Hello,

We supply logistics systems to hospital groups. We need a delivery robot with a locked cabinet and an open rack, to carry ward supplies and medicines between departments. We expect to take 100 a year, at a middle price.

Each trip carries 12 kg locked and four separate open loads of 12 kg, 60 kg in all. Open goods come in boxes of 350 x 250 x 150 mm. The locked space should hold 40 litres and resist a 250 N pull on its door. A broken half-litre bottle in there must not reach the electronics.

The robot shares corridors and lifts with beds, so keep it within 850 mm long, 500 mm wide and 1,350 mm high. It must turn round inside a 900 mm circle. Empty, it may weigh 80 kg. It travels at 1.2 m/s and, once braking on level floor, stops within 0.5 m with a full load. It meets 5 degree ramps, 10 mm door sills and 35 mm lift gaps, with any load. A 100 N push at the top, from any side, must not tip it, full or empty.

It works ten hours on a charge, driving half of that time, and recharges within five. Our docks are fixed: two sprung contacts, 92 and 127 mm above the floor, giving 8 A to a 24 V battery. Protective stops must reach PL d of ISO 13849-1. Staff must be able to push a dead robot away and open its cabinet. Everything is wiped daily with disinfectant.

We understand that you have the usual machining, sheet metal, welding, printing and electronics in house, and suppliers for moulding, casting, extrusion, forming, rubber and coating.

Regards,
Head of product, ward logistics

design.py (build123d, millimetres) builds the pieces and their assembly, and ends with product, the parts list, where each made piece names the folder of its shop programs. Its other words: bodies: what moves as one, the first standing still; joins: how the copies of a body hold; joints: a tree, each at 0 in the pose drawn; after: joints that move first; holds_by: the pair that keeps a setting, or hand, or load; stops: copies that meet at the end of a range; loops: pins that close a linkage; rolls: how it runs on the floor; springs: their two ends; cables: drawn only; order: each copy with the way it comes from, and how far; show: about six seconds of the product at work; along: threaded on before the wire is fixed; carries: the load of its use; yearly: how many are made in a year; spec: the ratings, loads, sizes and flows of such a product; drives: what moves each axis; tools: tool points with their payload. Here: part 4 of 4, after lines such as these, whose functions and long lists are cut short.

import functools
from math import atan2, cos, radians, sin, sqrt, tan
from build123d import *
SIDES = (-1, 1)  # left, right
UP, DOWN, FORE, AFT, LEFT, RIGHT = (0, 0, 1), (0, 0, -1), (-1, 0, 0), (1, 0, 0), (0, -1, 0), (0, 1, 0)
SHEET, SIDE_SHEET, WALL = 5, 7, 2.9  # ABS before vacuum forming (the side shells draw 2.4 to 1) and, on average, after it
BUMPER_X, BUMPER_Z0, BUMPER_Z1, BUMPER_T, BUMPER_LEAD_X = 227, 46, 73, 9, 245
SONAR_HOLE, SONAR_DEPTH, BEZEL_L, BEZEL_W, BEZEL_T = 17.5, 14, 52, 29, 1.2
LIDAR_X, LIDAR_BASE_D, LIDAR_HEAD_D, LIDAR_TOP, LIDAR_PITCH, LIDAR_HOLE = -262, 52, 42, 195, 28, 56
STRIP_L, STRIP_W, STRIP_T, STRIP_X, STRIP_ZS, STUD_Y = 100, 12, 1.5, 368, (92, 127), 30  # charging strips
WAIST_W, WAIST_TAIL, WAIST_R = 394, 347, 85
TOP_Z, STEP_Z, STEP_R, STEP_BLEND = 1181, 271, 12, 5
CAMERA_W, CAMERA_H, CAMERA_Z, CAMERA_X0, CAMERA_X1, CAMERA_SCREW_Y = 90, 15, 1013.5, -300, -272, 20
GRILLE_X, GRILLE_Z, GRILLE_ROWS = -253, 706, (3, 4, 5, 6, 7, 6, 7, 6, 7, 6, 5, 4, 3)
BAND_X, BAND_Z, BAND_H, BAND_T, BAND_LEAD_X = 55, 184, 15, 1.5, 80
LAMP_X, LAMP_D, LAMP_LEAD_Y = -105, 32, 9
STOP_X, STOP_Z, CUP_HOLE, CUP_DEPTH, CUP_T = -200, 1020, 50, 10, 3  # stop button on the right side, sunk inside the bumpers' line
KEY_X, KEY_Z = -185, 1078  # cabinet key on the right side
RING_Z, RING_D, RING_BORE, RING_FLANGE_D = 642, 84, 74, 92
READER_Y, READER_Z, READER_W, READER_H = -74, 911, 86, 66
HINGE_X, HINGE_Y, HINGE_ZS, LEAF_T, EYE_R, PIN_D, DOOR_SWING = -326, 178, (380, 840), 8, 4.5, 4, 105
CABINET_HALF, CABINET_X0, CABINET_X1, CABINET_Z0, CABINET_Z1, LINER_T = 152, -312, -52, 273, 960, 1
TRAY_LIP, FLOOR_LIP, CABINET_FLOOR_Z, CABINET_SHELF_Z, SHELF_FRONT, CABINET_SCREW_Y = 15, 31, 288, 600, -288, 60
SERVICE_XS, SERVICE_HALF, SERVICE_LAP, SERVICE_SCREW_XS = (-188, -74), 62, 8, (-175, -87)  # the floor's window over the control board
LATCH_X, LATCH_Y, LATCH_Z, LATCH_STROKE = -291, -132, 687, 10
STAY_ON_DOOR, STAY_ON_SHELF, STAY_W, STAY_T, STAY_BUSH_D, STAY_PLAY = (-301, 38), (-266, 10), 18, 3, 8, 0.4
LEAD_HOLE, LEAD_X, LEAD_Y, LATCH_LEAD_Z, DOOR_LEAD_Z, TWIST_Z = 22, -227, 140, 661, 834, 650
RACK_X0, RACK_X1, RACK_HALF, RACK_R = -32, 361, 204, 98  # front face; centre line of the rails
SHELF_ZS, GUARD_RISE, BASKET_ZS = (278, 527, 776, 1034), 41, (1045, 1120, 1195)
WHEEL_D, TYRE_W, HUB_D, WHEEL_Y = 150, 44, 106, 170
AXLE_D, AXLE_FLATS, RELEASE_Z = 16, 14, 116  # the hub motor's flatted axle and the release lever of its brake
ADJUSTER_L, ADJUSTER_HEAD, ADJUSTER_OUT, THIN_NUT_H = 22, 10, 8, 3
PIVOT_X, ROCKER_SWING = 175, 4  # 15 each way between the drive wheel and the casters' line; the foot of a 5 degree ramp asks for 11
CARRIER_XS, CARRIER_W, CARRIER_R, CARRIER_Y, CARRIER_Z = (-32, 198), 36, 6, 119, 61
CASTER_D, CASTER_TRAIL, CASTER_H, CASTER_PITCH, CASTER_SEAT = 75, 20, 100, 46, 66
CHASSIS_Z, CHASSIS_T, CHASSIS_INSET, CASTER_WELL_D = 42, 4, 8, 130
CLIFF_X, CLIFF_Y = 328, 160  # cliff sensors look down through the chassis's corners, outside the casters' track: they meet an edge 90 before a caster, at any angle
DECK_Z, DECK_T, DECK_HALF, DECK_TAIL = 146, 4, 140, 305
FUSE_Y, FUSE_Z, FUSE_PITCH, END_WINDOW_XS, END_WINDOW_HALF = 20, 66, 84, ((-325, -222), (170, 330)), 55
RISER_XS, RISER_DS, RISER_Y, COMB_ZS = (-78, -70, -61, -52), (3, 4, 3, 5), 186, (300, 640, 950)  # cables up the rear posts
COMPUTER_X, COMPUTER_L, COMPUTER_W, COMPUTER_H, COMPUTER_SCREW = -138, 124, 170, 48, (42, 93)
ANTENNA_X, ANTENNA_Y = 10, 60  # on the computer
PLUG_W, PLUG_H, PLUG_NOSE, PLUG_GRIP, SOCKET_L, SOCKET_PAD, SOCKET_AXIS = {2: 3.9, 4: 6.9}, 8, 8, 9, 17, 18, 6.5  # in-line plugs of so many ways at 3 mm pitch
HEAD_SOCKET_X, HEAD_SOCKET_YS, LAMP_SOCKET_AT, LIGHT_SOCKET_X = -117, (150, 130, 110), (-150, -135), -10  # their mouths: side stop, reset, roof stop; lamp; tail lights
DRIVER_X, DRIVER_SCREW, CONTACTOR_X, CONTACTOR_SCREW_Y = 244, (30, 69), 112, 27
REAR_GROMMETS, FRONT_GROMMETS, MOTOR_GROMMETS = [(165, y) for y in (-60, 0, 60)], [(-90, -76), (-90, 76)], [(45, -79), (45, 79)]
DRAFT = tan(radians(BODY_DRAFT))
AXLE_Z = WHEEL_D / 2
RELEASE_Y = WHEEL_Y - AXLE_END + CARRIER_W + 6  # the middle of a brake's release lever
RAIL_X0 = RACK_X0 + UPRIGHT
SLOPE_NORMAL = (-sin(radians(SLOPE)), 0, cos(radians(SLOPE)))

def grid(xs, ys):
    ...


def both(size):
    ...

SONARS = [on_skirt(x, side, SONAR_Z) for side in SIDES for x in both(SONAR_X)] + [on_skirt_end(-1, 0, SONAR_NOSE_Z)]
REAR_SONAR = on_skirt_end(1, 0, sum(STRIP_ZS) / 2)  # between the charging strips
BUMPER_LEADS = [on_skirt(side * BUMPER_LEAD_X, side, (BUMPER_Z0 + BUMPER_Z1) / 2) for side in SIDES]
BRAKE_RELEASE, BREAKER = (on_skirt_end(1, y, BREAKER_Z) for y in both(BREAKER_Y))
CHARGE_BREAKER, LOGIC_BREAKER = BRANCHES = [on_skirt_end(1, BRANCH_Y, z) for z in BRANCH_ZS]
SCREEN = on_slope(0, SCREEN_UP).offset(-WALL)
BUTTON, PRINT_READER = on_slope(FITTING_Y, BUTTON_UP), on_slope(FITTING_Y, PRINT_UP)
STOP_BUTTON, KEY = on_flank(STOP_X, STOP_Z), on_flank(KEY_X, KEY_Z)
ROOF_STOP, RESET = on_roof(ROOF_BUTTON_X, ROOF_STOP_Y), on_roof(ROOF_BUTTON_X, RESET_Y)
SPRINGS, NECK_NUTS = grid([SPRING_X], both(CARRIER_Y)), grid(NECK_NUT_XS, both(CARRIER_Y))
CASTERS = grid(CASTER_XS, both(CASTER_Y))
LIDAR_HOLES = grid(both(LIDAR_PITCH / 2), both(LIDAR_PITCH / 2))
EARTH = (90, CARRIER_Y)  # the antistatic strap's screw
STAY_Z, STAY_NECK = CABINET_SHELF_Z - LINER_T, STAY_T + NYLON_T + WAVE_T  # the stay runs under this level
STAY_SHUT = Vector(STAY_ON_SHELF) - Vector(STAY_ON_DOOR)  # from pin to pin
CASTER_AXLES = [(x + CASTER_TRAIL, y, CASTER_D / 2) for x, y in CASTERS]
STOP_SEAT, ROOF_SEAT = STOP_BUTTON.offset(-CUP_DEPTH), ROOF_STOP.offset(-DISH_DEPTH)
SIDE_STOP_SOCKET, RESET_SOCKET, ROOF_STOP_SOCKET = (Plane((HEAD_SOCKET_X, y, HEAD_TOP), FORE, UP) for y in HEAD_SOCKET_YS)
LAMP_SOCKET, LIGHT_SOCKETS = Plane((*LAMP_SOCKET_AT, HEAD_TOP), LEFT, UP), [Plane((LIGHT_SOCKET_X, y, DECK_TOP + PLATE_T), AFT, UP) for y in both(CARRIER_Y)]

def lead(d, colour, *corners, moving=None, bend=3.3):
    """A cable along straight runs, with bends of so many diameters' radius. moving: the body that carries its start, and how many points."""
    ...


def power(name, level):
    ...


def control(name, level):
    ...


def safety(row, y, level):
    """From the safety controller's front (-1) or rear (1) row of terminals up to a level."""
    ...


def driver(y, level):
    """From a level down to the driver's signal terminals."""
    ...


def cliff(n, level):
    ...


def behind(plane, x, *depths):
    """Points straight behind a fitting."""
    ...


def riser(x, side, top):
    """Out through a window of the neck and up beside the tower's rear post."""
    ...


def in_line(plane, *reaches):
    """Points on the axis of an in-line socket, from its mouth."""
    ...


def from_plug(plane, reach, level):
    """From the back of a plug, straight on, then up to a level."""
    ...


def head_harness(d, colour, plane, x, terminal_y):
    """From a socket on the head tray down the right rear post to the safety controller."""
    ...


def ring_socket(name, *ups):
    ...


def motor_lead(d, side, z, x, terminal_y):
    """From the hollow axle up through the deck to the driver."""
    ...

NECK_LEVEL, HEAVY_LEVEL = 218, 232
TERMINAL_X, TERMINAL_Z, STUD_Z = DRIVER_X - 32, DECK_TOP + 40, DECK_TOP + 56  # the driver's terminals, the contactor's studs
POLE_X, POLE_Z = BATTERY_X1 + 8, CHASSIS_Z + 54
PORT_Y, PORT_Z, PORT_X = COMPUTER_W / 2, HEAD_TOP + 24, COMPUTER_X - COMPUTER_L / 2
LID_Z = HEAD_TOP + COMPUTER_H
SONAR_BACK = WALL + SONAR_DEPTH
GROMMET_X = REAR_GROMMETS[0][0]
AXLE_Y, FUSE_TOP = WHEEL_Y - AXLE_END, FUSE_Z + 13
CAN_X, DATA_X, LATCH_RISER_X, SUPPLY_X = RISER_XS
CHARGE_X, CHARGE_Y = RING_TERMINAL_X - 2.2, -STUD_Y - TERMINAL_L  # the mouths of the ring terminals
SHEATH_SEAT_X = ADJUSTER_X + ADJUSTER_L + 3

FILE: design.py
# Supply rails
#   24 V drives: battery (25.6 V 32 Ah, 60 A peak) > 50 A fuse > main switch, a 35 A breaker that trips before the fuse > contactor > dual driver (2 x 15 A, 30 A peak), 6 mm2.
#   24 V logic: main switch's load side > 7.5 A breaker beside it > 1.5 mm2 > power board > computer (2 A) and, by a self-resetting 2.5 A fuse, safety controller and driver's logic.
#   24 V from the safety controller's outputs: contactor coil (0.2 A), brakes (0.7 A to lift, 0.35 A to hold), precharge of the driver's bus through 50 ohm on the power board.
#   12 V, 3 A: converter on the power board > lidar, control board, latch (1 A), lights, sonars, cliff sensors.   5 V and 3.3 V, 0.2 A: regulators on the control board > its logic.
#   Charge, 8 A: strips > ideal diode on the power board (a 2.2 milliohm MOSFET, 0.2 W) > 10 A breaker > main switch's battery side.
#   The strips are dead off the dock, and their sense line reports it if they are not; switched off, the robot is dead and charges.
#   Power: 52 W standing, 42 W more while driving; driving half of the time it takes 73 W, and 740 usable Wh last 10 hours.
# Stop circuit
#   Both stop buttons (two opening contacts each), both bumpers, the lidar's field output, the brake release's contact and the control board's CAN heartbeat go to the safety controller.
#   A stop opens both STO inputs of the driver, the brakes' supply and the contactor. A welded contactor shows at its mirror contact, and bars the next start.
#   A stop button latches until it is freed and Reset is pressed. After a bumper, the controller allows only a creep of 0.1 m/s away from it, watched by the encoders.
#   In reverse, where the lidar is blind, it always holds the robot to 0.1 m/s, from which it stops in 8, inside the bumper's 9; the driver then gives 5 N m a wheel, 135 N in all.
#   The robot reverses only to dock or to free itself; elsewhere it turns on the spot.
#   Each start precharges the bus before the contactor closes.
#   Brake release: its knob pulls both brakes off by Bowden cables, whose sheaths bear on the rockers, and locks there, with or without power.
# Loads and inputs
#   Each hub motor: one lead for its phases (3 x 1.5 mm2) and one for Hall sensors, encoder and brake, to its channel of the dual driver.
#   Sonars and cliff sensors: RS485 from the control board. The robot keeps to 0.3 m/s, from which it stops in 40, until the camera has seen the floor ahead.
#   Latch, door switch, ring, card reader, tail lights, voltage on the charging strips: control board. The lidar finds the dock, and the rear sonar watches the way back on to it.
#   CAN: computer > control board > safety controller > driver > battery (charge, current, temperature).
#   Lidar: Ethernet to the computer. Screen, camera, fingerprint reader, power button, speakers, status lamp: computer. There is no fan.
# On power and control board, sockets of one series and size have one pin-out. Each RS485 socket of the control board has a TVS array.
# What sits on a side shell, and the side stop button, plugs into a keyed in-line socket; the leads are long enough to hold a shell 200 off its place.
# The leads of battery, hub motors, lidar and skirt have plugs that a hand reaches through the chassis; the plugs are left out
CABLES = [
    lead(5, "red", (POLE_X, 0, POLE_Z), (POLE_X + 17, 0, POLE_Z), (POLE_X + 17, 0, FUSE_TOP)),  # battery to fuse
    lead(5, "red", (POLE_X + 10, 2 * FUSE_Y, FUSE_TOP), (POLE_X + 10, 2 * FUSE_Y, 100), (190, 25, 100), (235, 15, 62), (265, 40, 100), *behind(BREAKER, -6, 70, 36)),  # fuse to main switch, with slack
    lead(5, "red", *behind(BREAKER, 6, 36, 70), (225, 60, 112), (GROMMET_X, 6, 112), (GROMMET_X, 6, HEAVY_LEVEL), (CONTACTOR_X, -10, HEAVY_LEVEL), (CONTACTOR_X, -10, STUD_Z)),  # switch to contactor
    lead(5, "red", (CONTACTOR_X, 10, STUD_Z), (CONTACTOR_X, 10, HEAVY_LEVEL + 7), (TERMINAL_X, 10, HEAVY_LEVEL + 7), (TERMINAL_X, 10, TERMINAL_Z)),  # contactor to driver
    lead(5, "black", (POLE_X, -30, POLE_Z), (225, -30, POLE_Z), (225, -6, 124), (GROMMET_X, -6, 124), (GROMMET_X, -6, NECK_LEVEL), (TERMINAL_X, -6, NECK_LEVEL),
         (TERMINAL_X, -6, TERMINAL_Z)),  # battery to driver, with slack
    *[lead(4, "red", *behind(BREAKER, x, 36, 66), *behind(branch, -6, 66, WALL + 32)) for x, branch in zip(both(6), BRANCHES)],  # main switch to the branch breakers
    *[lead(3, "red", *behind(branch, 6, WALL + 32, 56), (296, 66, 124), (GROMMET_X + x, 64, 124), (GROMMET_X + x, 64, level), *power(name, level)[::-1])
      for branch, x, name, level in ((CHARGE_BREAKER, -4, "battery", 212), (LOGIC_BREAKER, 4, "supply", 238))],  # branch breakers to the power board
    lead(3, "black", *power("supply", 243), (TERMINAL_X, -12, 243), (TERMINAL_X, -12, TERMINAL_Z)),  # logic and charge return
    lead(4, "grey", *power("safety", 224), *safety(-1, 2, 224)[::-1]),  # the safety controller's supply, its precharge and brake outputs
    lead(4, "grey", *power("driver", 236), *driver(-16, 236)),  # the driver's logic, precharge and brakes
    lead(3, "grey", *safety(1, 0, 218), (CONTACTOR_X - 30, 0, 218), (CONTACTOR_X - 30, 0, 182), (CONTACTOR_X - 20, 0, 182)),  # contactor coil and mirror contact
    lead(5, "yellow", *safety(1, -20, 228), *driver(-20, 228)),  # STO, encoders and CAN
    lead(3, "green", (POLE_X, -55, POLE_Z), (GROMMET_X, -66, POLE_Z), (GROMMET_X, -66, 206), *driver(-24, 206)),  # CAN to the battery
    lead(3, "grey", *behind(BRAKE_RELEASE, 0, 40, 60), (240, -15, 134), (GROMMET_X + 7, 0, 134), (GROMMET_X + 7, 0, 222), *safety(1, -30, 222)[::-1]),  # the brake release's contact
    *[lead(1.5, "steel", (5, side * RELEASE_Y, RELEASE_Z), (SHEATH_SEAT_X, side * RELEASE_Y, RELEASE_Z), moving=(f"{name} carrier", 2)) for side, name in zip(SIDES, ("left", "right"))],  # its wires
    *[lead(5, "black", (SHEATH_SEAT_X, side * RELEASE_Y, RELEASE_Z), (118, side * RELEASE_Y, RELEASE_Z), (155, side * 131, 122), *way, *behind(BRAKE_RELEASE, 5 * side, 65, 40),
           moving=(f"{name} carrier", 2), bend=8)
      for side, name, way in ((-1, "left", [(230, -131, 124), (265, -84, 122)]), (1, "right", [(245, 131, 139), (245, -75, 139)]))],  # their sheaths, which pass between the pivot posts
    *[motor_lead(6, side, AXLE_Z - 2, MOTOR_GROMMETS[0][0] + 3, 50) for side in SIDES],  # the motors' phases
    *[motor_lead(4, side, AXLE_Z + 3, MOTOR_GROMMETS[0][0] - 4, 35) for side in SIDES],  # their sensors and brakes
    lead(3, "red", (CHARGE_X, CHARGE_Y, STRIP_ZS[1]), (CHARGE_X, -57, STRIP_ZS[1]), (GROMMET_X + 5, -55, STRIP_ZS[1]), (GROMMET_X + 5, -55, 230), *power("charge", 230)[::-1]),
    lead(3, "black", (CHARGE_X, CHARGE_Y, STRIP_ZS[0]), (CHARGE_X, -57, STRIP_ZS[0]), (280, -55, STRIP_ZS[0]), (240, -55, 118), (GROMMET_X - 5, -55, 118), (GROMMET_X - 5, -55, 226),
         *power("charge", 226)[::-1]),
    lead(3, "grey", *behind(BUMPER_LEADS[1], 0, 0, 14), (BUMPER_LEAD_X, 201, 118), (195, 54, 118), (GROMMET_X, 54, 118), (GROMMET_X, 54, 216), *safety(1, 30, 216)[::-1]),  # rear bumper
    lead(3, "grey", *behind(BUMPER_LEADS[0], 0, 0, 14), (-BUMPER_LEAD_X, -201, 122), (-170, -84, 122), (-95, -79, 122), (-95, -79, 216), *safety(-1, -30, 216)[::-1]),  # front bumper
    *[lead(3, "grey", *behind(SONARS[k], -10, SONAR_BACK, 60), (-152, side * 88, 110), (-85, side * 79, 112), (-85, side * 79, 190), *control(name, 190)[::-1])
      for k, side, name in ((0, -1, "left sonar"), (2, 1, "right sonar"))],
    *[lead(3, "grey", *behind(SONARS[k], 10, SONAR_BACK, 50), (-145, side * 96, 136), (132, side * 96, 136), (132, side * 150, 136),
           *behind(SONARS[k + 1], -10, 40, SONAR_BACK)) for k, side in ((0, -1), (2, 1))],
    *[lead(3, "grey", *behind(SONARS[k], 15, SONAR_BACK, 32), (200, side * 183, 126), (290, side * 170, 126), *cliff(n, 112)[::-1]) for k, n, side in ((1, 2, -1), (3, 3, 1))],  # rear cliff sensors
    lead(3, "grey", *cliff(2, 104), (310, -100, 132), (310, 0, 132), *behind(REAR_SONAR, 0, 45, SONAR_BACK + 0.25)),  # rear sonar
    *[lead(3, "grey", *behind(SONARS[4], -12 * side, SONAR_BACK + 0.25, 34), (-CLIFF_X, side * 45, 104), *cliff(n, 104)[::-1]) for n, side in enumerate(SIDES)],  # front cliff sensors
    lead(3, "grey", *behind(SONARS[4], 0, SONAR_BACK + 0.25, 35), (-315, 66, 120), (-185, 80, 120), (-95, 79, 120), (-95, 79, 196), *control("front sonar", 196)[::-1]),
    lead(3, "black", (LIDAR_X + 25, 7, 160), (-175, 7, 160), (-175, 7, 186), *power("lidar", 196)[::-1]),  # lidar supply
    lead(3, "yellow", (LIDAR_X + 26, 0, 164), (-178, 0, 164), (-165, 0, 187), (-135, 0, 187), (-100, -10, 222), *safety(-1, -10, 222)[::-1]),  # the lidar's field output
    lead(4, "blue", (LIDAR_X + 25, -7, 160), (-180, -7, 160), (-165, -7, 187), (-135, -10, 187), (DATA_X, -50, NECK_LEVEL), *riser(DATA_X, -1, PORT_Z)[1:], (-110, -130, PORT_Z), (-110, -PORT_Y, PORT_Z)),  # lidar data
    lead(3, "grey", *power("control", 184), *control("supply", 184)[::-1]),  # control board supply
    lead(3, "green", *control("drive", 218), *safety(-1, -20, 218)[::-1]),  # CAN to the safety controller
    lead(5, "black", *power("head", NECK_LEVEL), (SUPPLY_X, -80, NECK_LEVEL), *riser(SUPPLY_X, -1, PORT_Z + 8)[1:], (-90, -130, PORT_Z + 8), (-90, -PORT_Y, PORT_Z + 8)),  # computer supply
    lead(3, "green", *control("head", NECK_LEVEL), (CAN_X, -70, NECK_LEVEL), *riser(CAN_X, -1, PORT_Z - 8)[1:], (-130, -130, PORT_Z - 8), (-130, -PORT_Y, PORT_Z - 8)),  # CAN to the computer
    head_harness(4, "yellow", SIDE_STOP_SOCKET, DATA_X, 14), head_harness(3, "grey", RESET_SOCKET, LATCH_RISER_X, 23), head_harness(4, "yellow", ROOF_STOP_SOCKET, SUPPLY_X, 32),
    lead(4, "yellow", *from_plug(SIDE_STOP_SOCKET, 18, STOP_Z + 5), (-170, 125, STOP_Z + 5), *behind(STOP_SEAT, 0, 75, 42)),  # side stop button
    lead(4, "yellow", *from_plug(ROOF_STOP_SOCKET, 30, 1070), (-110, 165, 1080), (-60, 125, 1055), *behind(ROOF_SEAT, 0, 110, 42)),  # roof stop button
    lead(3, "grey", *from_plug(RESET_SOCKET, 12, 1045), (-120, 185, 1045), (-55, 185, 1060), *behind(RESET, 0, 105, 28)),  # reset
    lead(3, "grey", (LATCH_X + 14, -LEAD_Y, LATCH_LEAD_Z - 3), (LEAD_X, -LEAD_Y, LATCH_LEAD_Z - 3), (LEAD_X, -RISER_Y - 9, LATCH_LEAD_Z - 3), (LATCH_RISER_X, -RISER_Y - 9, 450),
         *riser(LATCH_RISER_X, -1, 350)[:0:-1], (LATCH_RISER_X, -60, NECK_LEVEL), *control("latch", NECK_LEVEL)[::-1]),  # latch and door switch
    lead(3, "white", (LATCH_X + 14, -LEAD_Y, LATCH_LEAD_Z + 3), (LEAD_X, -LEAD_Y, LATCH_LEAD_Z + 3), (LEAD_X, -170, LATCH_LEAD_Z + 3), (-205, -RISER_Y, 800), (KEY_X, -RISER_Y, KEY_Z),
         *behind(KEY, 0, 60, 28)),  # the latch's Bowden release, pulled by the key
    lead(3, "grey", *ring_socket("harness", 5, 25), (-328.6, 90, RING_Z + 80), (HINGE_X, 140, TWIST_Z), (HINGE_X, HINGE_Y, TWIST_Z), (HINGE_X, HINGE_Y, DOOR_LEAD_Z), (HINGE_X - 5, LEAD_Y, DOOR_LEAD_Z),
         (LEAD_X, LEAD_Y, DOOR_LEAD_Z), (LEAD_X, RISER_Y, DOOR_LEAD_Z), (CAN_X, RISER_Y, 780), (CAN_X, RISER_Y, NECK_LEVEL), (CAN_X, 70, NECK_LEVEL), *control("door", NECK_LEVEL)[::-1],
         moving=("door", 9)),  # door: it twists along the hinges' axis, inside the door, and follows the upper arm into the cabinet
    lead(3, "grey", *ring_socket("reader", 5, 40), (-333, READER_Y, READER_Z - 80), (-333, READER_Y, READER_Z - READER_H / 2 - 5), moving=("door", 6)),  # card reader

    *[lead(2, "white", *from_plug(plane, 14, 205), (30, side * 150, 205), (200, side * 150, 205), (200, side * 175, BAND_Z), (BAND_LEAD_X, side * 175, BAND_Z), (BAND_LEAD_X, side * WAIST_W / 2, BAND_Z))
      for side, plane in zip(SIDES, LIGHT_SOCKETS)],  # tail lights
    *[lead(2, "white", *in_line(plane, -SOCKET_L, -SOCKET_L - 10), (LIGHT_SOCKET_X - SOCKET_L - 10, side * CARRIER_Y, 202), (-40, side * 70, 202), (-70, side * 60, 202), *control(name, 202)[::-1])
      for side, plane, name in zip(SIDES, LIGHT_SOCKETS, ("left light", "right light"))],
    *[lead(3, "black", (GRILLE_X + 14, side * 181, GRILLE_Z), (-185, side * 181, GRILLE_Z), (-185, side * 181, PORT_Z), (-185, side * PORT_Y, PORT_Z)) for side in SIDES],  # speakers
    lead(4, "black", *behind(SCREEN, 0, 11, 61), (SCREEN.from_local_coords((0, 0, -61)).X, 0, LID_Z)),  # screen
    lead(4, "black", (CAMERA_X1, 38, CAMERA_Z), (PORT_X, 38, CAMERA_Z)),  # camera
    lead(3, "black", *behind(BUTTON, 0, 28, 50), (-155, -60, 1070), (-155, -60, LID_Z)),  # power button
    lead(3, "black", *behind(PRINT_READER, 0, 22 - BEZEL_T, 40), (-228, -60, PORT_Z), (PORT_X, -60, PORT_Z)),  # fingerprint reader
    lead(2, "white", *from_plug(LAMP_SOCKET, 20, 1060), (-70, -110, 1090), (LAMP_X, -LAMP_LEAD_Y, 1100), (LAMP_X, -LAMP_LEAD_Y, TOP_Z)),  # status lamp
    lead(2, "white", *in_line(LAMP_SOCKET, -SOCKET_L, LAMP_SOCKET_AT[1] + PORT_Y)),
    lead(3, "black", (*EARTH, CHASSIS_Z - 3), (*EARTH, 10), (EARTH[0] + 40, EARTH[1], 2)),  # antistatic strap
]


# ================================================================ product
def named(piece, *numbers):
    return [f"{piece}-{n}" for n in numbers]


def copies(piece, count, first=1):
    return named(piece, *range(first, first + count))


def made(name, material, finish, folder=None, **more):
    return {name: {"folder": folder or name.lower().replace(" ", "_"), "material": material, "finish": finish, **more}}


def family(names, material, finish):
    return {name: piece for one in names.split(", ") for name, piece in made(one, material, finish).items()}


def thread(d, pitch, start, end, male=False):
    return {"male": male, "d": d, "pitch": pitch, "from": start, "to": end}


def unit(name, finish, grams, *threads, material=None):
    return {"bought": name, "finish": finish, "grams": grams, **({"threads": threads} if threads else {}), **({"material": material} if material else {})}


def joined(how, firsts, seconds):
    """Joins copies pair by pair; a single name stands for all, and a shorter list is shared out evenly."""
    seconds = [seconds] if isinstance(seconds, str) else seconds
    return [[a, seconds[k * len(seconds) // len(firsts)], how] for k, a in enumerate(firsts)]


def put(names, way=None, travel=40, **more):
    return {"put": [names] if isinstance(names, str) else names, **({"from": way, "travel": travel} if way else {}), **more}


def each(names, way, travel):
    return [put(name, way, travel) for name in names]


def group(name, *steps):
    return {"group": name, "steps": steps}


def inward(plane):
    return tuple(-plane.z_dir)


STEEL, STRONG_STEEL, INOX, ALUMINIUM, SHEET_ALUMINIUM = "mild steel S235", "structural steel S355", "stainless steel 304", "aluminium 6061-T6", "aluminium 5052-H32"
WHITE, LIGHT_GREY, DARK = "#f1f2f3 plastic", "#c3c5c8 plastic", "#1c1d20 plastic"
HUB_MOTOR = "brushless hub motor 6 inch 24 V 250 W with 4096-count encoder and spring-applied brake with hand release"
CASTER, LATCH = "twin-wheel swivel castor 75 mm, 60 x 60 plate, 50 kg", "solenoid latch 12 V 12 W with door switch and manual release"
# Screws have a locking patch, unless their nut has a nylon ring. The axle clamp's screws take 4 N m.
# Clinch parts in stainless sheet are of the hardened stainless grade
STANDARD = {
    "ISO7380 M3x6": "Board screw, Camera screw, Speaker screw, Screen screw, Ring screw", "ISO7380 M3x8": "Lidar screw",
    "ISO7380 M4x6": "Earth screw, Latch screw", "ISO7380 M4x8": "Computer screw, Striker screw, Bracket screw, Hatch screw",
    "ISO7380 M4x10": "Deck screw, Fork screw, Front screw, Lug screw, Door screw, Cabinet screw", "ISO7380 M4x12": "Skirt screw, Back screw", "ISO7380 M4x20": "Arm screw", "ISO7380 M4x25": "Step screw",
    "ISO7380 M5x8": "Strap screw", "ISO7380 M5x10": "Bay screw", "ISO7380 M5x12": "Stay screw", "ISO7380 M6x16": "Rack screw, Sheath screw",
    "ISO7380 M6x20": "Bridge screw, Clamp screw, Rocker screw", "ISO7380 M6x40": "Foot screw",
    "ISO7380 M8x16": "Pillar screw", "ISO7380 M8x25": "Bridge bolt", "ISO4762 M8x20": "Neck bolt", "TAPPING 4.2x9.5": "Tray screw", "ISO4026 M5x8": "Pivot screw",
    "ISO10511 M4": "Fuse nut", "ISO7040 M6": "Caster nut, Bridge nut", "ISO4032 M4": "Strip nut, Terminal nut", "ISO4035 M6": "Adjuster nut",
    "ISO7089 M4": "Shell washer", "DIN137 M4": "Terminal washer", "NYLON M4": "Hatch washer", "NYLON M8": "Stay washer", "DIN6799 3.2": "Hinge clip",
    "CLINCH M4": "Deck nut, Fork nut, Step nut, Back nut, Computer nut, Hatch nut, Striker nut, Bracket nut", "CLINCH M5": "Bay nut, Strap nut, Stay nut", "CLINCH M6": "Platform nut, Stop nut",
    "STUD M4x10": "Fuse stud", "STUD M4x25": "Strip stud", "STUD M6x20": "Caster stud",
    "STANDOFF M3x12": "Board standoff", "STANDOFF M3x8": "Ring standoff",
    "INSERT M3x5": "Speaker insert, Screen insert", "INSERT M4x8": "Skirt insert, Front insert, Door insert"}
CASTER_NAMES = ("front left", "front right", "rear left", "rear right")
SIDE_NAMES = ("left", "right")


def hub(n):
    return [f"Hub stator-{n}", *copies("Hub bearing", 2, 2 * n - 1), f"Hub rotor-{n}", f"Tyre-{n}"]


def caster(n):
    return [f"Caster plate-{n}", f"Caster fork-{n}", f"Caster wheels-{n}"]


def caster_group(n):
    holder = f"Caster bridge-{n}" if n < 3 else f"Caster arm-{n - 2}"
    return group(f"caster {n}", put(holder), put(copies("Caster stud", 4, 4 * n - 3), UP, 25), put(caster(n), DOWN, 60),
                 *[put(f"Caster nut-{4 * n - 3 + k}", path=[[0, 0, -12], [18 * x, 0, 0], [0, 60 * y, 0]]) for k, (x, y) in enumerate(grid(SIDES, SIDES))])


def rocker_group(n):
    return group(f"rocker {n}", put(f"Wheel carrier-{n}"), put(f"Bump stop-{n}", UP, 15), put(f"@caster {n + 2}", UP, 110), put(copies("Rocker screw", 4, 4 * n - 3), UP, 25),
                 put(f"Sheath stop-{n}", UP, 25), put(copies("Sheath screw", 2, 2 * n - 1), UP, 25),
                 put(f"@adjuster {n}", AFT, 15), put(f"Adjuster nut-{n + 2}", FORE, 12),
                 *[put(f"{piece}-{2 * n - k}", way, 20) for piece in ("Pivot bush", "Pivot post") for k, way in ((1, LEFT), (0, RIGHT))],
                 put(f"Pivot pin-{n}", RIGHT, 90), put(copies("Pivot screw", 2, 2 * n - 1), AFT, 15))


def adjuster_group(n):
    return group(f"adjuster {n}", put(f"Cable adjuster-{n}"), put(f"Adjuster nut-{n}", FORE, 18))


def speaker_groups(n):
    """The bosses are screwed to the speaker, and bonded to the shell with it."""
    way = (0, -SIDES[n - 1], 0)
    return [group(f"bosses {n}", put(copies("Speaker boss", 2, 2 * n - 1)), put(copies("Speaker insert", 2, 2 * n - 1), way, 10)),
            group(f"speaker {n}", put(f"@bosses {n}"), put(f"Speaker-{n}", way, 30), put(copies("Speaker screw", 2, 2 * n - 1), way, 12))]


def shell_group(n):
    side, name = SIDES[n - 1], SIDE_NAMES[n - 1]
    left = [put("Ridge strip-1", RIGHT, 40), put("Status lamp-1", UP, 10)]
    right = [put("Stop dish-1", tuple(ROOF_STOP.z_dir), 25), put("Stop button-2", tuple(ROOF_STOP.z_dir), 65), put("Mushroom nut-2", inward(ROOF_STOP), 45),
             put("Reset button-1", tuple(RESET.z_dir), 35), put("Button nut-4", inward(RESET), 35)]
    return group(f"{name} side", put(f"{name.title()} shell-1"), put(f"{name.title()} corner-1", (-1, -side, 0), 300),
                 put(copies("Back pad", 3, 3 * n - 2), FORE, 30), put(copies("Step pad", 2, 2 * n - 1), DOWN, 15),
                 put(copies("Pocket insert", 2, 2 * n - 1), (0, -side, 0), 210), put(f"Tail light-{n}", (1, side, 0), 60),
                 put([f"{name.title()} gutter-1", *copies("Seam hook", 4, 4 * n - 3)], FORE, 40), *(left if side < 0 else right))


def closing(n):
    """The shell's leads are plugged in while it is held off its place; then it goes on."""
    out = [0, SIDES[n - 1] * 230, 0]
    head = put("Lead plug-3", LEFT, 60) if n == 1 else put(["Stop plug-2", "Lead plug-4"], path=[[-12, 0, 0], [0, 0, 40], out])
    return [shell_group(n), put(f"Lead plug-{n}", path=[[12, 0, 0], [0, 0, 35], out]), head, put(f"@{SIDE_NAMES[n - 1]} side", path=[[10, 0, 0], out])]


DOOR = ["Door panel-1", "Door surround-1", "Door face-1", "Light ring-1", "Ring centre-1", "Card reader-1", "Ring board-1", "Striker-1",
        *copies("Striker nut", 2), *copies("Striker screw", 2), *copies("Ring standoff", 4), *copies("Ring screw", 4), *copies("Door block", 6), *copies("Door insert", 6),
        *copies("Door screw", 6), *copies("Hinge lug", 2), *copies("Lug screw", 4), *copies("Hinge pin", 2), *copies("Hinge clip", 2),
        "Stay bracket-1", "Stay bush-1", "Stay washer-1", "Wave washer-1", "Stay nut-1", "Stay screw-1", *copies("Bracket nut", 2), *copies("Bracket screw", 2)]
BOLT_DOWN = {"Latch bolt-1": (0, 0, -LATCH_STROKE)}
DOOR_OPEN = {**BOLT_DOWN, **dict.fromkeys([*DOOR, "Door stay-1"], (-200, 0, 0))}
# The stay is screwed to the shelf while the door is held out in front of the cabinet; the stay then swings in line with its bush
DOOR_OUT = {**DOOR_OPEN, **dict.fromkeys([*copies("Hinge arm", 2), *copies("Hinge bush", 2)], (-200, 0, 0))}

product = {
    "name": "Hospital supply delivery robot with cabinet and open rack",
    "yearly": 100,
    "pieces": {
        **family("Skirt, Front shell, Left shell, Right shell", "ABS", WHITE),
        **made("Door surround", "ABS", "#8e9094 paint"),
        **family("Door face, Ring centre", "acrylic", WHITE),
        **made("Light ring", "acrylic", "#3fd6e6 plastic"),
        **family("Slot liner, Pocket insert, Finger recess, Sonar bezel, Print bezel, Camera bezel", "PA12", "#d5d7da plastic"),
        **family("Skirt block, Front block, Back pad, Step pad, Speaker boss, Screen block, Door block, Cable comb", "PA12", WHITE),
        **family("Seam hook, Left gutter, Right gutter, Left corner, Right corner, Lead cover", "PA12", WHITE),
        **family("Seam strip, Ridge strip, Drip sheet", "ABS", WHITE),
        **family("Stop cup, Stop dish", "PA12", "#f2c200 plastic"),
        **made("Charging block", "PA12", DARK),
        **made("Charging strip", "brass C260", "nickel"),
        **family("Chassis plate, Caster bridge, Caster arm, Platform", STRONG_STEEL, "dark grey paint"),
        **family("Left neck, Right neck, Tower post, Cross tube, Side tube, Tie, Shell tab, Rack boss", STEEL, "dark grey paint"),
        **made("Axle clamp", STRONG_STEEL, "zinc steel"),
        **family("Deck plate, Lidar plate, Battery tray, Battery strap, Sheath stop, Head tray, Door panel", SHEET_ALUMINIUM, "aluminium"),
        **family("Pillar, Pivot post, Wheel carrier", ALUMINIUM, "aluminium"),
        **made("Stay bush", "stainless steel 303", "stainless steel"),
        **made("Hinge pin", "alloy steel 42CrMo4", "blackened steel"),
        **made("Hinge bush", "acetal (POM)", "white plastic"),
        **made("Buffer", "rubber NBR", "black rubber"),
        **made("Spring", "spring steel", "blackened steel"),
        **family("Power board, Control board, Ring board", "FR4", "green plastic"),
        **family("Cabinet liner, Cabinet bar, Cabinet strip, Cabinet floor, Cabinet shelf, Cabinet roof, Mouth frame, Floor hatch, Hinge arm, Hinge lug, Striker, Door stay, Stay plate, Stay bracket", INOX, "stainless steel"),
        **family("Battery pad, Screen gasket, Mouth gasket, Camera collar, Hatch gasket", "foam", "dark grey foam"),
        **family("Upright, Upright cap, Shelf bar, Rear post, Shelf rim, Bottom shelf, Shelf, Guard rail, Top rail, Stanchion, Basket stanchion, Basket post, Basket bar, Rack foot, Rack tab", INOX, "polished stainless steel"),
        **made("Basket hoop", INOX, "polished stainless steel", "top_rail"),
        **family("Mat, Bottom mat", "rubber EPDM", "#55575a rubber"),
        **{name: {"bought": size} for size, names in STANDARD.items() for name in names.split(", ")},
        "Hub stator": unit(HUB_MOTOR, "steel", 1000), "Hub bearing": unit(HUB_MOTOR, "steel", 40),
        "Hub rotor": unit(HUB_MOTOR, "black paint", 1450), "Tyre": unit(HUB_MOTOR, "#3a3b3d rubber", 450),
        "Caster plate": unit(CASTER, "zinc steel", 110), "Caster fork": unit(CASTER, DARK, 130), "Caster wheels": unit(CASTER, "#2a2b2d plastic", 170),
        "Pivot bush": unit("flanged sintered bronze bush 12 x 16 x 12", "bronze", 11),
        "Pivot pin": unit("ground steel shaft 12 f7 x 80, ends chamfered", "steel", 70),
        "Bump stop": unit("conical rubber buffer 20 x 18 with M6 stud", "black rubber", 9, thread(6, 1, (0, 0, 0), (0, 0, -10), True)),
        "Latch case": unit(LATCH, "zinc steel", 120),
        "Latch bolt": unit(LATCH, "steel", 15),
        "Key barrel": unit("key barrel 16 mm with Bowden release cable", "chrome", 45, thread(16, 1, (0, 0, 0), (0, 0, -28), True)),
        "Door gasket": unit("silicone lip seal 10 x 5, self-adhesive, 8 N a metre at 3", "#55575a rubber", 45, material="silicone"),
        "Battery": unit("LiFePO4 battery pack 25.6 V 32 Ah 60 A with protection board, thermistor and CAN gauge", "blue plastic", 6600),
        "Main fuse": unit("MIDI fuse 50 A in its holder", DARK, 60),
        "Main switch": unit("push-button circuit breaker switch 22 mm 32 V 35 A", DARK, 70, thread(22, 1, (0, 0, 0), (0, 0, -36), True)),
        **{name: unit(f"push-to-reset circuit breaker 32 V {amps} A", DARK, 20, thread(12, 1, (0, 0, 5), (0, 0, -WALL), True)) for name, amps in (("Charge breaker", 10), ("Logic breaker", 7.5))},
        "Contactor": unit("DC contactor 50 A with mirror contact, coil 24 V 4 W, 1.7 W holding", DARK, 160),
        "Safety controller": unit("two-channel safety controller 24 V 3 W, PL d, with edge and encoder inputs, safely limited speed, monitored reset, five safe outputs and CAN", "#f2c200 plastic", 260),
        "Motor driver": unit("dual hub motor servo driver 24 V 2 x 15 A, 30 A peak, CAN, STO, logic supply, two brake outputs with their own supply", "black paint", 430),
        "Computer": unit("fanless navigation computer 24 V 25 W with Wi-Fi and audio amplifier", "#3c3f44 paint", 950,
                         *[thread(6, 0.75, (ANTENNA_X, y, COMPUTER_H), (ANTENNA_X, y, COMPUTER_H - 8)) for y in both(ANTENNA_Y)]),
        "Antenna": unit("Wi-Fi antenna, screw-on", DARK, 12, thread(6, 0.75, (0, 0, 0), (0, 0, -6), True)),
        "Lidar": unit("2D lidar 270 degrees 20 m, 12 V 3 W, Ethernet and field output", "#0e0e10 plastic", 130, *[thread(3, 0.5, (x, y, 0), (x, y, 8)) for x, y in LIDAR_HOLES]),
        "Sonar": unit("ultrasonic sensor pair 12 V 0.2 W, RS485", DARK, 20),
        "Cliff sensor": unit("time-of-flight distance sensor M16, 12 V 0.2 W, RS485", DARK, 20, thread(16, 1, (0, 0, 0), (0, 0, -40), True)),
        "Bumper": unit("pressure-sensitive safety edge 27 x 9, EPDM, self-adhesive", "#48494b rubber", 170),
        "Tail light": unit("LED strip 12 V 2 W in white silicone, self-adhesive", "#fafafa plastic", 12),
        "Status lamp": unit("LED status lamp 5 V 0.3 W, self-adhesive", "#fafafa plastic", 5),
        "Touchscreen": unit("10.1 inch touchscreen 1280 x 800, 12 V 6 W", "#262626 plastic", 480),
        "Depth camera": unit("depth camera, USB 5 V 2 W", "#a9adb1 plastic", 70, *[thread(3, 0.5, (0, y, 0), (-7, y, 0)) for y in both(CAMERA_SCREW_Y)]),
        "Speaker": unit("loudspeaker 60 mm 4 ohm 10 W", DARK, 75),
        **{name: unit("push button 16 mm", finish, 15, thread(16, 1, (0, 0, 0), (0, 0, -28), True)) for name, finish in (("Power button", "#85878b plastic"), ("Reset button", "blue plastic"))},
        "Brake release": unit("twist-lock pull knob 22 mm with two Bowden cables and an opening contact", "#f2c200 plastic", 110, thread(22, 1, (0, 0, 0), (0, 0, -40), True)),
        "Cable adjuster": unit("Bowden cable adjuster M6 x 22 for 5 mm sheath", "nickel", 7, thread(6, 1, (0, 0, ADJUSTER_L), (0, 0, 0), True)),
        "Ring terminal": unit("crimp ring terminal M4 for 1.5 mm2, 19 A", "tin", 1, material="copper"),
        **{f"{name} {half}": unit(f"in-line {half}, {ways} ways at 3 mm pitch, 5 A, keyed and latching{pad}", DARK, grams, material="PA6")
           for name, ways in (("Stop", 4), ("Lead", 2)) for half, pad, grams in (("socket", ", on a self-adhesive pad", 2), ("plug", "", 1))},
        "Fingerprint reader": unit("fingerprint reader, USB 5 V 0.5 W", "#5a5c60 plastic", 15, thread(16, 1, (0, 0, 0), (0, 0, -22), True)),
        "Stop button": unit("emergency stop button 22 mm IP65, twist release, two opening contacts", "red plastic", 60, thread(22, 1, (0, 0, 0), (0, 0, -42), True)),
        **dict.fromkeys(("Button nut", "Cliff nut"), unit("panel nut M16 x 1", "nickel", 3, thread(16, 1, (0, 0, 0), (0, 0, 3)))),
        **dict.fromkeys(("Switch nut", "Mushroom nut"), unit("panel nut M22 x 1", "nickel", 4, thread(22, 1, (0, 0, 0), (0, 0, 3)))),
        "Breaker nut": unit("panel nut M12 x 1", "nickel", 1.4, thread(12, 1, (0, 0, 0), (0, 0, 3))),
        "Neck nut": unit("self-clinching nut M8", "zinc steel", 4, thread(8, 1.25, (0, 0, 5.5), (0, 0, -0.9))),
        "Cabinet washer": unit("thick washer DIN 7349 4.3", "stainless steel", 1.2), "Rack washer": unit("thick washer DIN 7349 6.4", "stainless steel", 4.6),
        "Wave washer": unit("wave spring washer 8.2 x 14, 1.5 high, 12 N at 0.8", "stainless steel", 0.2),
        "Card reader": unit("RFID card reader 12 V 1 W, RS485", LIGHT_GREY, 60),
        "Dowel": unit("slotted spring pin ISO 8752 6 x 12", "blackened steel", 2),
        "Deck grommet": unit("rubber grommet 26 x 4", "black rubber", 2, material="rubber"),
        "Liner grommet": unit("rubber grommet 22 x 1", "black rubber", 1, material="rubber"),
    },
    "bodies": {
        "frame": ["Chassis plate-1"],
        **{f"{name} carrier": [f"Wheel carrier-{n}", f"Axle clamp-{n}", *copies("Clamp screw", 4, 4 * n - 3), *copies("Pivot bush", 2, 2 * n - 1), *hub(n)[:3], f"Bump stop-{n}",
                               f"Sheath stop-{n}", *copies("Sheath screw", 2, 2 * n - 1), f"Cable adjuster-{n}", *named("Adjuster nut", n, n + 2),
                               f"Caster arm-{n}", *copies("Rocker screw", 4, 4 * n - 3), f"Caster plate-{n + 2}", *copies("Caster stud", 4, 4 * n + 5), *copies("Caster nut", 4, 4 * n + 5)]
           for n, name in enumerate(SIDE_NAMES, 1)},
        **{f"{name} wheel": hub(n)[3:] for n, name in enumerate(SIDE_NAMES, 1)},
        **{f"{name} fork": [f"Caster fork-{n}"] for n, name in enumerate(CASTER_NAMES, 1)},
        **{f"{name} caster": [f"Caster wheels-{n}"] for n, name in enumerate(CASTER_NAMES, 1)},
        "bolt": ["Latch bolt-1"],
        "door": DOOR,
        "stay": ["Door stay-1"],
    },
    "joins": [
        *joined("press", copies("Pivot bush", 4), copies("Wheel carrier", 2)),
        *joined("glue", copies("Buffer", 2), "Chassis plate-1"),
        *joined("press", copies("Caster stud", 16), copies("Caster bridge", 2) + copies("Caster arm", 2)),
        *joined("press", copies("Bay nut", 4), "Chassis plate-1"),
        *joined("press", copies("Strap nut", 4) + copies("Fuse stud", 2), "Battery tray-1"),
        *joined("glue", copies("Battery pad", 2), copies("Battery strap", 2)),
        *joined("press", copies("Dowel", 2) + copies("Board standoff", 8) + copies("Deck nut", 10) + copies("Fork nut", 2) + copies("Stop nut", 2) + copies("Neck nut", 4), "Deck plate-1"),
        *joined("snap", copies("Deck grommet", 7), "Deck plate-1"),
        # sonars, bumpers, light strips, card reader, cable combs, lead covers and drip sheet are on foam tape, and peel off; blocks are bonded with gap-filling methacrylate; the knurled inserts are melted in
        *joined("glue", ["Slot liner-1", "Charging block-1", *copies("Skirt block", 4), *copies("Sonar bezel", 5), *copies("Sonar", 6), *copies("Bumper", 2)], "Skirt-1"),
        *joined("press", copies("Skirt insert", 4), copies("Skirt block", 4)),
        *joined("press", copies("Strip stud", 4), copies("Charging strip", 2) * 2),
        # tower frame: MAG fillet welds; it is coated, then its clinch nuts are squeezed in
        *joined("weld", ["Left neck-1", "Right neck-1", *copies("Tower post", 4), *named("Cross tube", 1, 3), *named("Side tube", 1, 3)], "Platform-1"),
        *[[f"Cross tube-{n}", f"Tower post-{k}", "weld"] for n in range(1, 5) for k in ((1, 2) if n < 3 else (3, 4))],
        *[[f"Side tube-{n}", f"Tower post-{k}", "weld"] for n in range(1, 5) for k in ((1, 3) if n < 3 else (2, 4))],
        *[[f"Tie-{n}", f"Tower post-{k}", "weld"] for n in range(1, 4) for k in (3, 4)],
        *joined("weld", copies("Shell tab", 4), copies("Tower post", 2)),
        *joined("weld", copies("Rack boss", 4), copies("Tie", 2) * 2),
        *joined("press", copies("Platform nut", 4) + copies("Step nut", 4), "Platform-1"),
        *joined("press", copies("Back nut", 6), copies("Tie", 3) * 2),
        *joined("glue", copies("Cable comb", 6), copies("Tower post", 2, 3)),
        ["Drip sheet-1", "Platform-1", "glue"],
        *joined("press", copies("Computer nut", 4), "Head tray-1"),
        *joined("glue", copies("Stop socket", 2) + copies("Lead socket", 2, 3), "Head tray-1"),
        *joined("glue", copies("Lead socket", 2), ["Left neck-1", "Right neck-1"]),
        *joined("snap", copies("Stop plug", 2) + copies("Lead plug", 4), copies("Stop socket", 2) + copies("Lead socket", 4)),
        # covers
        *joined("glue", ["Finger recess-1", "Stop cup-1", *copies("Front block", 4), *copies("Speaker boss", 4), *copies("Screen block", 2)], "Front shell-1"),
        *joined("glue", ["Camera bezel-1", "Screen gasket-1", *copies("Seam strip", 2)], "Front shell-1"),
        ["Camera collar-1", "Camera bezel-1", "glue"],
        *joined("press", copies("Front insert", 4) + copies("Speaker insert", 4), copies("Front block", 4) + copies("Speaker boss", 4)),
        *joined("press", copies("Screen insert", 4), copies("Screen block", 2)),
        *[j for piece, count in (("Back pad", 6), ("Step pad", 4), ("Pocket insert", 4), ("Tail light", 2), ("Seam hook", 8)) for j in joined("glue", copies(piece, count), ["Left shell-1", "Right shell-1"])],
        *joined("glue", ["Left gutter-1", "Left corner-1", "Ridge strip-1", "Status lamp-1"], "Left shell-1"),
        *joined("glue", ["Right gutter-1", "Right corner-1", "Stop dish-1"], "Right shell-1"),
        # cabinet: spot welds, and tight TIG seams round floor and mouth; then polished
        *joined("weld", ["Cabinet liner-1", "Cabinet floor-1", "Cabinet roof-1"], "Mouth frame-1"),
        *joined("glue", ["Mouth gasket-1", "Door gasket-1"], "Mouth frame-1"),
        *joined("weld", ["Cabinet floor-1", "Cabinet shelf-1", "Cabinet roof-1", *copies("Cabinet bar", 2), *copies("Cabinet strip", 3)], "Cabinet liner-1"),
        ["Stay plate-1", "Cabinet shelf-1", "weld"],
        *joined("press", copies("Hatch nut", 6), "Cabinet floor-1"),
        *joined("press", copies("Stay nut", 2), ["Stay bracket-1", "Stay plate-1"]),
        ["Hatch gasket-1", "Cabinet floor-1", "glue"],
        *joined("glue", copies("Lead cover", 2), "Cabinet liner-1"),
        *joined("snap", copies("Liner grommet", 2), "Cabinet liner-1"),
        *joined("press", copies("Hinge bush", 2) + copies("Hinge pin", 2), copies("Hinge arm", 2) + copies("Hinge lug", 2)),
        *joined("press", copies("Striker nut", 2) + copies("Bracket nut", 2) + copies("Ring standoff", 4), "Door panel-1"),
        *joined("glue", ["Door face-1", "Light ring-1", "Card reader-1", *copies("Door block", 6)], "Door surround-1"),
        ["Ring centre-1", "Light ring-1", "glue"],
        *joined("press", copies("Door insert", 6), copies("Door block", 6)),
        # rack: TIG welds
        *[[a, f"Upright-{k}", "weld"] for a in copies("Shelf bar", 4) + copies("Shelf rim", 4) + copies("Guard rail", 3) for k in (1, 2)],
        *[[a, f"Rear post-{k}", "weld"] for a in [*copies("Shelf rim", 4), *copies("Guard rail", 3), "Basket hoop-1", *copies("Top rail", 2)] for k in (1, 2)],
        *[[a, f"Basket post-{k}", "weld"] for a in ["Basket hoop-1", *copies("Top rail", 2), "Basket bar-1"] for k in (1, 2)],
        ["Top rail-2", "Basket bar-1", "weld"],
        *joined("weld", copies("Upright cap", 2) * 2, copies("Upright", 2) + copies("Basket post", 2)),
        *joined("weld", ["Bottom shelf-1", *copies("Shelf", 3)] * 2, copies("Shelf rim", 4) + copies("Shelf bar", 4)),
        *joined("weld", copies("Stanchion", 9) * 2, copies("Shelf rim", 3) + copies("Guard rail", 3)),
        *joined("weld", copies("Basket stanchion", 6) * 2, ["Basket hoop-1", "Top rail-1", "Top rail-1", "Top rail-2"]),
        *joined("weld", copies("Rack foot", 4), "Bottom shelf-1"),
        *joined("weld", copies("Rack tab", 4), copies("Shelf bar", 2, 2) * 2),
        *joined("rests", ["Bottom mat-1", *copies("Mat", 3)], ["Bottom shelf-1", *copies("Shelf", 3)]),
    ],
    "joints": [
        *[{"name": f"{name} suspension", "type": "hinge", "on": "frame", "moves": f"{name} carrier", "at": (PIVOT_X, side * CARRIER_Y, AXLE_Z), "axis": RIGHT, "range": both(ROCKER_SWING)}
          for side, name in zip(SIDES, SIDE_NAMES)],
        *[{"name": f"{name} wheel", "type": "hinge", "on": f"{name} carrier", "moves": f"{name} wheel", "at": (0, side * WHEEL_Y, AXLE_Z), "axis": LEFT} for side, name in zip(SIDES, SIDE_NAMES)],
        *[{"name": f"{name} swivel", "type": "hinge", "on": on, "moves": f"{name} fork", "at": (x, y, CASTER_H - 6), "axis": UP}
          for (x, y), name, on in zip(CASTERS, CASTER_NAMES, ("frame", "frame", "left carrier", "right carrier"))],
        *[{"name": f"{name} caster", "type": "hinge", "on": f"{name} fork", "moves": f"{name} caster", "at": p, "axis": LEFT} for p, name in zip(CASTER_AXLES, CASTER_NAMES)],
        {"name": "latch", "type": "slide", "on": "frame", "moves": "bolt", "at": (LATCH_X, LATCH_Y, LATCH_Z), "axis": DOWN, "range": (0, LATCH_STROKE)},
        {"name": "door", "type": "hinge", "on": "frame", "moves": "door", "at": (HINGE_X, HINGE_Y, HINGE_ZS[0]), "axis": DOWN, "range": (0, DOOR_SWING),
         "after": {"latch": LATCH_STROKE}, "holds_by": ["Latch bolt-1", "Striker-1"]},
        {"name": "stay", "type": "hinge", "on": "door", "moves": "stay", "at": (*STAY_ON_DOOR, STAY_Z), "axis": UP},  # its slot makes it follow the door
    ],
    "loops": [{"between": ["stay", "frame"], "type": "slot", "at": (*STAY_ON_SHELF, STAY_Z), "axis": UP, "along": tuple(STAY_SHUT.normalized())}],
    "stops": [
        *[{"joint": f"{name} suspension", "at": ROCKER_SWING, "between": [f"Bump stop-{n}", f"Bump stop-{n + 2}"]} for n, name in enumerate(SIDE_NAMES, 1)],
        *[{"joint": f"{name} suspension", "at": -ROCKER_SWING, "between": [f"Wheel carrier-{n}", f"Buffer-{n}"]} for n, name in enumerate(SIDE_NAMES, 1)],
        {"joint": "latch", "at": LATCH_STROKE, "between": ["Latch bolt-1", "Latch case-1"]},
        {"joint": "door", "at": DOOR_SWING, "between": ["Door stay-1", "Stay bush-2"]},
    ],
    "springs": [{"copy": f"Spring-{n}", "from": [f"{SIDE_NAMES[y > 0]} carrier", (x, y, CASTER_H)], "to": ["frame", (x, y, DECK_Z)]} for n, (x, y) in enumerate(SPRINGS, 1)],
    # 1.2 m/s on a 150 mm wheel is 153 rpm; the motors drive directly
    "drives": [*[{"joint": f"{name} wheel", "by": [f"Hub stator-{n}", f"Hub rotor-{n}"], "rated": 6.5, "peak": 16, "speed": 917, "brake": True} for n, name in enumerate(SIDE_NAMES, 1)],
               {"joint": "latch", "by": ["Latch case-1", "Latch bolt-1"], "rated": 12, "peak": 20, "speed": 100}],
    "rolls": {"along": FORE, "wheels": [*[[f"{name} wheel", f"Tyre-{n}"] for n, name in enumerate(SIDE_NAMES, 1)], *[[f"{name} caster", f"Caster wheels-{n}"] for n, name in enumerate(CASTER_NAMES, 1)]]},
    "tools": [*[{"on": on, "at": ((RAIL_X0 + RACK_X1) / 2, 0, z), "payload_kg": 12} for on, z in zip(["Bottom shelf-1", *copies("Shelf", 3)], SHELF_ZS)],
              {"on": "Cabinet floor-1", "at": ((CABINET_X0 + SERVICE_XS[0]) / 2, 0, CABINET_FLOOR_Z), "payload_kg": 12}],
    "carries": [{"on": [on], "newtons": 120} for on in ["Bottom shelf-1", *copies("Shelf", 3), "Cabinet floor-1"]],
    "cables": CABLES,  # laid as their units go in
    "order": [
        put("Chassis plate-1"), put(copies("Bay nut", 4), UP, 10), put("Earth screw-1", DOWN, 15),
        put(copies("Cliff sensor", 4), DOWN, 45), put(copies("Cliff nut", 4), UP, 45),
        *[caster_group(n) for n in range(1, 5)], *each(["@caster 1", "@caster 2"], UP, 60), put(copies("Bridge screw", 8), DOWN, 25), put(copies("Bridge nut", 8), UP, 60),
        put(copies("Pillar", 4), UP), put(copies("Buffer", 2), UP), *[step for n in (1, 2) for step in (adjuster_group(n), rocker_group(n), put(f"@rocker {n}", UP, 150))],
        put(copies("Bridge bolt", 4), DOWN, 30), put(copies("Pillar screw", 4), DOWN, 20), put(copies("Spring", 2), UP, 60),
        group("deck", put("Deck plate-1"), put(copies("Board standoff", 8), DOWN, 15), put(copies("Deck nut", 10) + copies("Neck nut", 4), DOWN, 10), put(copies("Fork nut", 2) + copies("Stop nut", 2), UP, 10),
              put(copies("Dowel", 2), UP, 15), put(copies("Deck grommet", 7), UP, 10), put(copies("Bump stop", 2, 3), DOWN, 15),
              put(["Motor driver-1", "Contactor-1", "Safety controller-1"], UP), put(copies("Deck screw", 10), UP, 60), put(["Power board-1", "Control board-1"], UP), put(copies("Board screw", 8), UP, 15)),
        put("@deck", UP), put(copies("Pillar screw", 6, 5), UP, 20),
        group("strips", put("Charging strip-1"), put(named("Strip stud", 1, 3), AFT, 25)),
        group("upper strip", put("Charging strip-2"), put(named("Strip stud", 2, 4), AFT, 25)),
        group("skirt blocks", put(copies("Skirt block", 4)), put(copies("Skirt insert", 4), DOWN, 12)),
        put("@skirt blocks", UP, 120), put(copies("Skirt screw", 4), DOWN, 15),
        group("skirt", put("Skirt-1"), put("Slot liner-1", UP, 20),
              *[put(f"Sonar-{n}", inward(p), 30) for n, p in enumerate([*SONARS, REAR_SONAR], 1)], *[put(f"Sonar bezel-{n}", tuple(p.z_dir), 10) for n, p in enumerate(SONARS, 1)],
              put("Bumper-1", FORE, 150), put("Bumper-2", AFT, 150), put("Charging block-1", AFT, 20), put("@strips", AFT, 25), put("@upper strip", AFT, 25), put(copies("Strip nut", 4), FORE, 15),
              *[put(copies(piece, 2), FORE, 15) for piece in ("Ring terminal", "Terminal washer", "Terminal nut")],
              put("Main switch-1", tuple(BREAKER.z_dir), 45), put("Switch nut-1", inward(BREAKER), 40),
              put("Brake release-1", tuple(BRAKE_RELEASE.z_dir), 45), put("Switch nut-2", inward(BRAKE_RELEASE), 45),
              put(["Charge breaker-1", "Logic breaker-1"], inward(LOGIC_BREAKER), 20), put(copies("Breaker nut", 2), tuple(LOGIC_BREAKER.z_dir), 15)),
        put("@skirt", UP, 200),
        group("tower", put("Platform-1"), put(["Left neck-1", "Right neck-1"], DOWN), put(copies("Tower post", 4), UP),
              *[put(named(tube, n, n + 2), UP, travel) for n, travel in ((1, 740), (2, 40)) for tube in ("Cross tube", "Side tube")],
              put(copies("Tie", 3), AFT), put(copies("Rack boss", 4), AFT), put(copies("Shell tab", 2), LEFT), put(copies("Shell tab", 2, 3), RIGHT),
              put(copies("Platform nut", 4) + copies("Step nut", 4), DOWN, 10), put(copies("Back nut", 6), FORE, 10),
              put(copies("Cable comb", 3), LEFT, 20), put(copies("Cable comb", 3, 4), RIGHT, 20)),
        put("@tower", UP, 120), put(copies("Neck bolt", 6), UP, 130), put("Lead socket-1", LEFT, 30), put("Lead socket-2", RIGHT, 30),
        group("head", put("Head tray-1"), put(copies("Computer nut", 4), DOWN, 10), put("Depth camera-1", FORE), put(copies("Camera screw", 2), AFT, 15),
              put("Computer-1", UP), put(copies("Computer screw", 4), UP, 60), put(copies("Antenna", 2), UP, 15), put(copies("Stop socket", 2) + copies("Lead socket", 2, 3), UP, 20)),
        put("@head", UP), put(copies("Tray screw", 4), UP, 15),
        # blocks and bosses are screwed to their mating piece first, which places them, and are then bonded to their cover;
        # a gauge from the ties holds the front shell meanwhile, and so sets the squeeze of the mouth gasket
        group("front blocks", put(copies("Front block", 4)), put(copies("Front insert", 4), AFT, 12)),
        put("@front blocks", FORE), put(copies("Front screw", 4), AFT, 15),
        *speaker_groups(1), *speaker_groups(2),
        group("screen blocks", put(copies("Screen block", 2)), put(copies("Screen insert", 4), inward(SCREEN), 10)),
        group("screen", put("@screen blocks"), put("Touchscreen-1", inward(SCREEN), 30), put(copies("Screen screw", 4), inward(SCREEN), 12)),
        group("front", put("Front shell-1"), put(["Finger recess-1", "Camera bezel-1"], AFT, 160), put("Camera collar-1", AFT, 160),
              put("@speaker 1", RIGHT, 30), put("@speaker 2", LEFT, 30), put("Screen gasket-1", inward(SCREEN), 10), put("@screen", inward(SCREEN), 30),
              put(["Power button-1", "Print bezel-1"], SLOPE_NORMAL), put("Fingerprint reader-1", SLOPE_NORMAL), put(copies("Button nut", 2), inward(SCREEN), 35),
              put("Key barrel-1", tuple(KEY.z_dir), 35), put("Button nut-3", inward(KEY), 35),
              put("Stop cup-1", tuple(STOP_BUTTON.z_dir), 20), put("Stop button-1", tuple(STOP_BUTTON.z_dir), 60), put("Mushroom nut-1", inward(STOP_BUTTON), 45)),
        put("@front", FORE, 250), put("Stop plug-1", FORE, 15), *[put(f"Seam strip-{n}", (1, side * DRAFT, 0), 35) for n, side in enumerate(SIDES, 1)],
        group("door blocks", put(copies("Door block", 6)), put(copies("Door insert", 6), AFT, 12)),
        group("surround", put("Door surround-1"), put(["Light ring-1", "Card reader-1"], AFT), put(["Door face-1", "Ring centre-1"], FORE, 10)),
        group("arms", put(copies("Hinge arm", 2)), put(copies("Hinge bush", 2), UP, 15)),
        group("stay", put("Stay bracket-1"), put("Stay nut-1", UP, 30), *each(["Wave washer-1", "Stay washer-1", "Door stay-1"], DOWN, 10), put("Stay bush-1", DOWN, 10), put("Stay screw-1", DOWN, 15)),
        group("door", put("Door panel-1"), put(copies("Ring standoff", 4), AFT, 12), put(copies("Striker nut", 2) + copies("Bracket nut", 2), FORE, 10),
              put("@stay", AFT), put(copies("Bracket screw", 2), AFT),
              put("Striker-1", AFT), put(copies("Striker screw", 2), AFT, 50), put("Ring board-1", FORE), put(copies("Ring screw", 4), FORE, 12),
              put(copies("Hinge lug", 2), FORE, 20), put(copies("Lug screw", 4), AFT, 15), put("@arms", path=[[0, 0, -0.5], [0, -2.5, 0], [40, 0, 0]]),
              put(copies("Hinge pin", 2), UP, 25), put(copies("Hinge clip", 2), FORE, 12), put("@door blocks", FORE), put(copies("Door screw", 6), AFT, 15), put("@surround", FORE)),
        group("floor", put("Cabinet floor-1"), put(copies("Hatch nut", 6), DOWN, 20)),
        group("shelf", put("Cabinet shelf-1"), put("Stay plate-1", UP, 20), put("Stay nut-2", UP, 20)),
        group("cabinet", put("Cabinet liner-1"), put(copies("Cabinet strip", 3), AFT, 10), put("Cabinet bar-1", LEFT, 10), put("Cabinet bar-2", RIGHT, 10),
              *each(["@floor", "@shelf", "Cabinet roof-1"], FORE, 270), put("Mouth frame-1", FORE, 10), put("Mouth gasket-1", AFT, 280), put("Door gasket-1", FORE, 10),
              *[put(names, path=[[0, 0, 41], [-270, 0, 0]]) for names in ("Hatch gasket-1", "Floor hatch-1", copies("Hatch washer", 6), copies("Hatch screw", 6))],
              put("Liner grommet-1", LEFT, 10), put("Liner grommet-2", RIGHT, 10), put("Lead cover-1", RIGHT, 20), put("Lead cover-2", LEFT, 20),
              put(["Latch case-1", "Latch bolt-1"], FORE, 60), put(copies("Latch screw", 2), path=[[0, 45, 0], [-80, 0, 0]]),
              put("@door", FORE, 260, aside=BOLT_DOWN),
              *[put(name, path=[[0, 0, -30], [-120, 0, 0], [0, -220, 0]], aside=DOOR_OUT) for name in ("Wave washer-2", "Stay washer-2", "Stay bush-2", "Stay screw-2")],
              *[put(name, path=[[0, -45, 0], [-80, 0, 0], [0, -330, 0]], aside=DOOR_OPEN) for name in copies("Arm screw", 4)]),
        put("@cabinet", FORE, 300), put(copies("Cabinet washer", 6), AFT, 10), put(copies("Cabinet screw", 6), AFT, 15),
        put("Drip sheet-1", UP, 20),  # the deck's terminals are all wired by now
        *closing(1), *closing(2),
        put(copies("Shell washer", 6), AFT, 10), put(copies("Back screw", 6), AFT, 15), put(copies("Shell washer", 4, 7), UP, 10), put(copies("Step screw", 4), UP, 30),
        group("rack", put("Upright-1"), put(copies("Shelf bar", 4), RIGHT), put("Upright-2", RIGHT), put(copies("Upright cap", 2), UP, 10), put(copies("Basket post", 2), UP), put("Basket bar-1", FORE), put(copies("Rack tab", 4), DOWN),
              put(["Bottom shelf-1", *copies("Shelf", 3)], AFT), put(copies("Rack foot", 4), DOWN), put(copies("Rear post", 2), AFT),
              put(copies("Shelf rim", 4), AFT, 400), put([*copies("Guard rail", 3), "Basket hoop-1", *copies("Top rail", 2)], AFT, 400),
              put(copies("Stanchion", 9) + copies("Basket stanchion", 6), AFT, 160)),
        put("@rack", path=[[0, 0, 22], [420, 0, 0]]), put(copies("Rack washer", 4), UP, 10), put(copies("Foot screw", 4), UP, 90),
        put(copies("Rack washer", 4, 5), AFT, 420), put(copies("Rack screw", 4), AFT, 420),
        put(["Bottom mat-1", *copies("Mat", 2)], path=[[0, 0, 60], [0, -420, 0]]), put("Mat-3", UP, 200),
        # last, from below, with the robot on a lift: what is changed in service
        group("lidar", put("Lidar plate-1"), put("Lidar-1", UP), put(copies("Lidar screw", 4), DOWN, 15)),
        put("@lidar", DOWN, 200), put(copies("Fork screw", 2), DOWN, 150),
        *[step for n in (1, 2) for step in (put(hub(n), DOWN, 160), put(f"Axle clamp-{n}", DOWN, 70), put(copies("Clamp screw", 4, 4 * n - 3), DOWN, 85))],
        group("straps", put(copies("Battery strap", 2)), put(copies("Battery pad", 2), DOWN, 100)),
        group("battery", put("Battery tray-1"), put(copies("Strap nut", 4), DOWN, 10), put(copies("Fuse stud", 2), FORE, 15), put("Main fuse-1", AFT, 15), put(copies("Fuse nut", 2), AFT, 30),
              put("Battery-1", UP, 50), put("@straps", UP, 100), put(copies("Strap screw", 4), UP, 110)),
        put("@battery", DOWN, 140), put(copies("Bay screw", 4), DOWN, 50),
    ],
    "show": [{"move": {"roll": 700}, "seconds": 2}, {"light": True, "seconds": 0.4}, {"move": {"latch": LATCH_STROKE}, "seconds": 0.3}, {"move": {"door": DOOR_SWING}, "seconds": 1.2},
             {"move": {"door": 0}, "seconds": 1}, {"move": {"latch": 0}, "seconds": 0.3}, {"move": {f"{name} swivel": 180 for name in CASTER_NAMES}, "seconds": 0.4},
             {"move": {"roll": 550}, "seconds": 1.5, "steady": True}],
    "spec": {"grams": 60000, "size": [748, 450, 1200], "volts": 24, "watts": 73, "run_hours": 10},
}
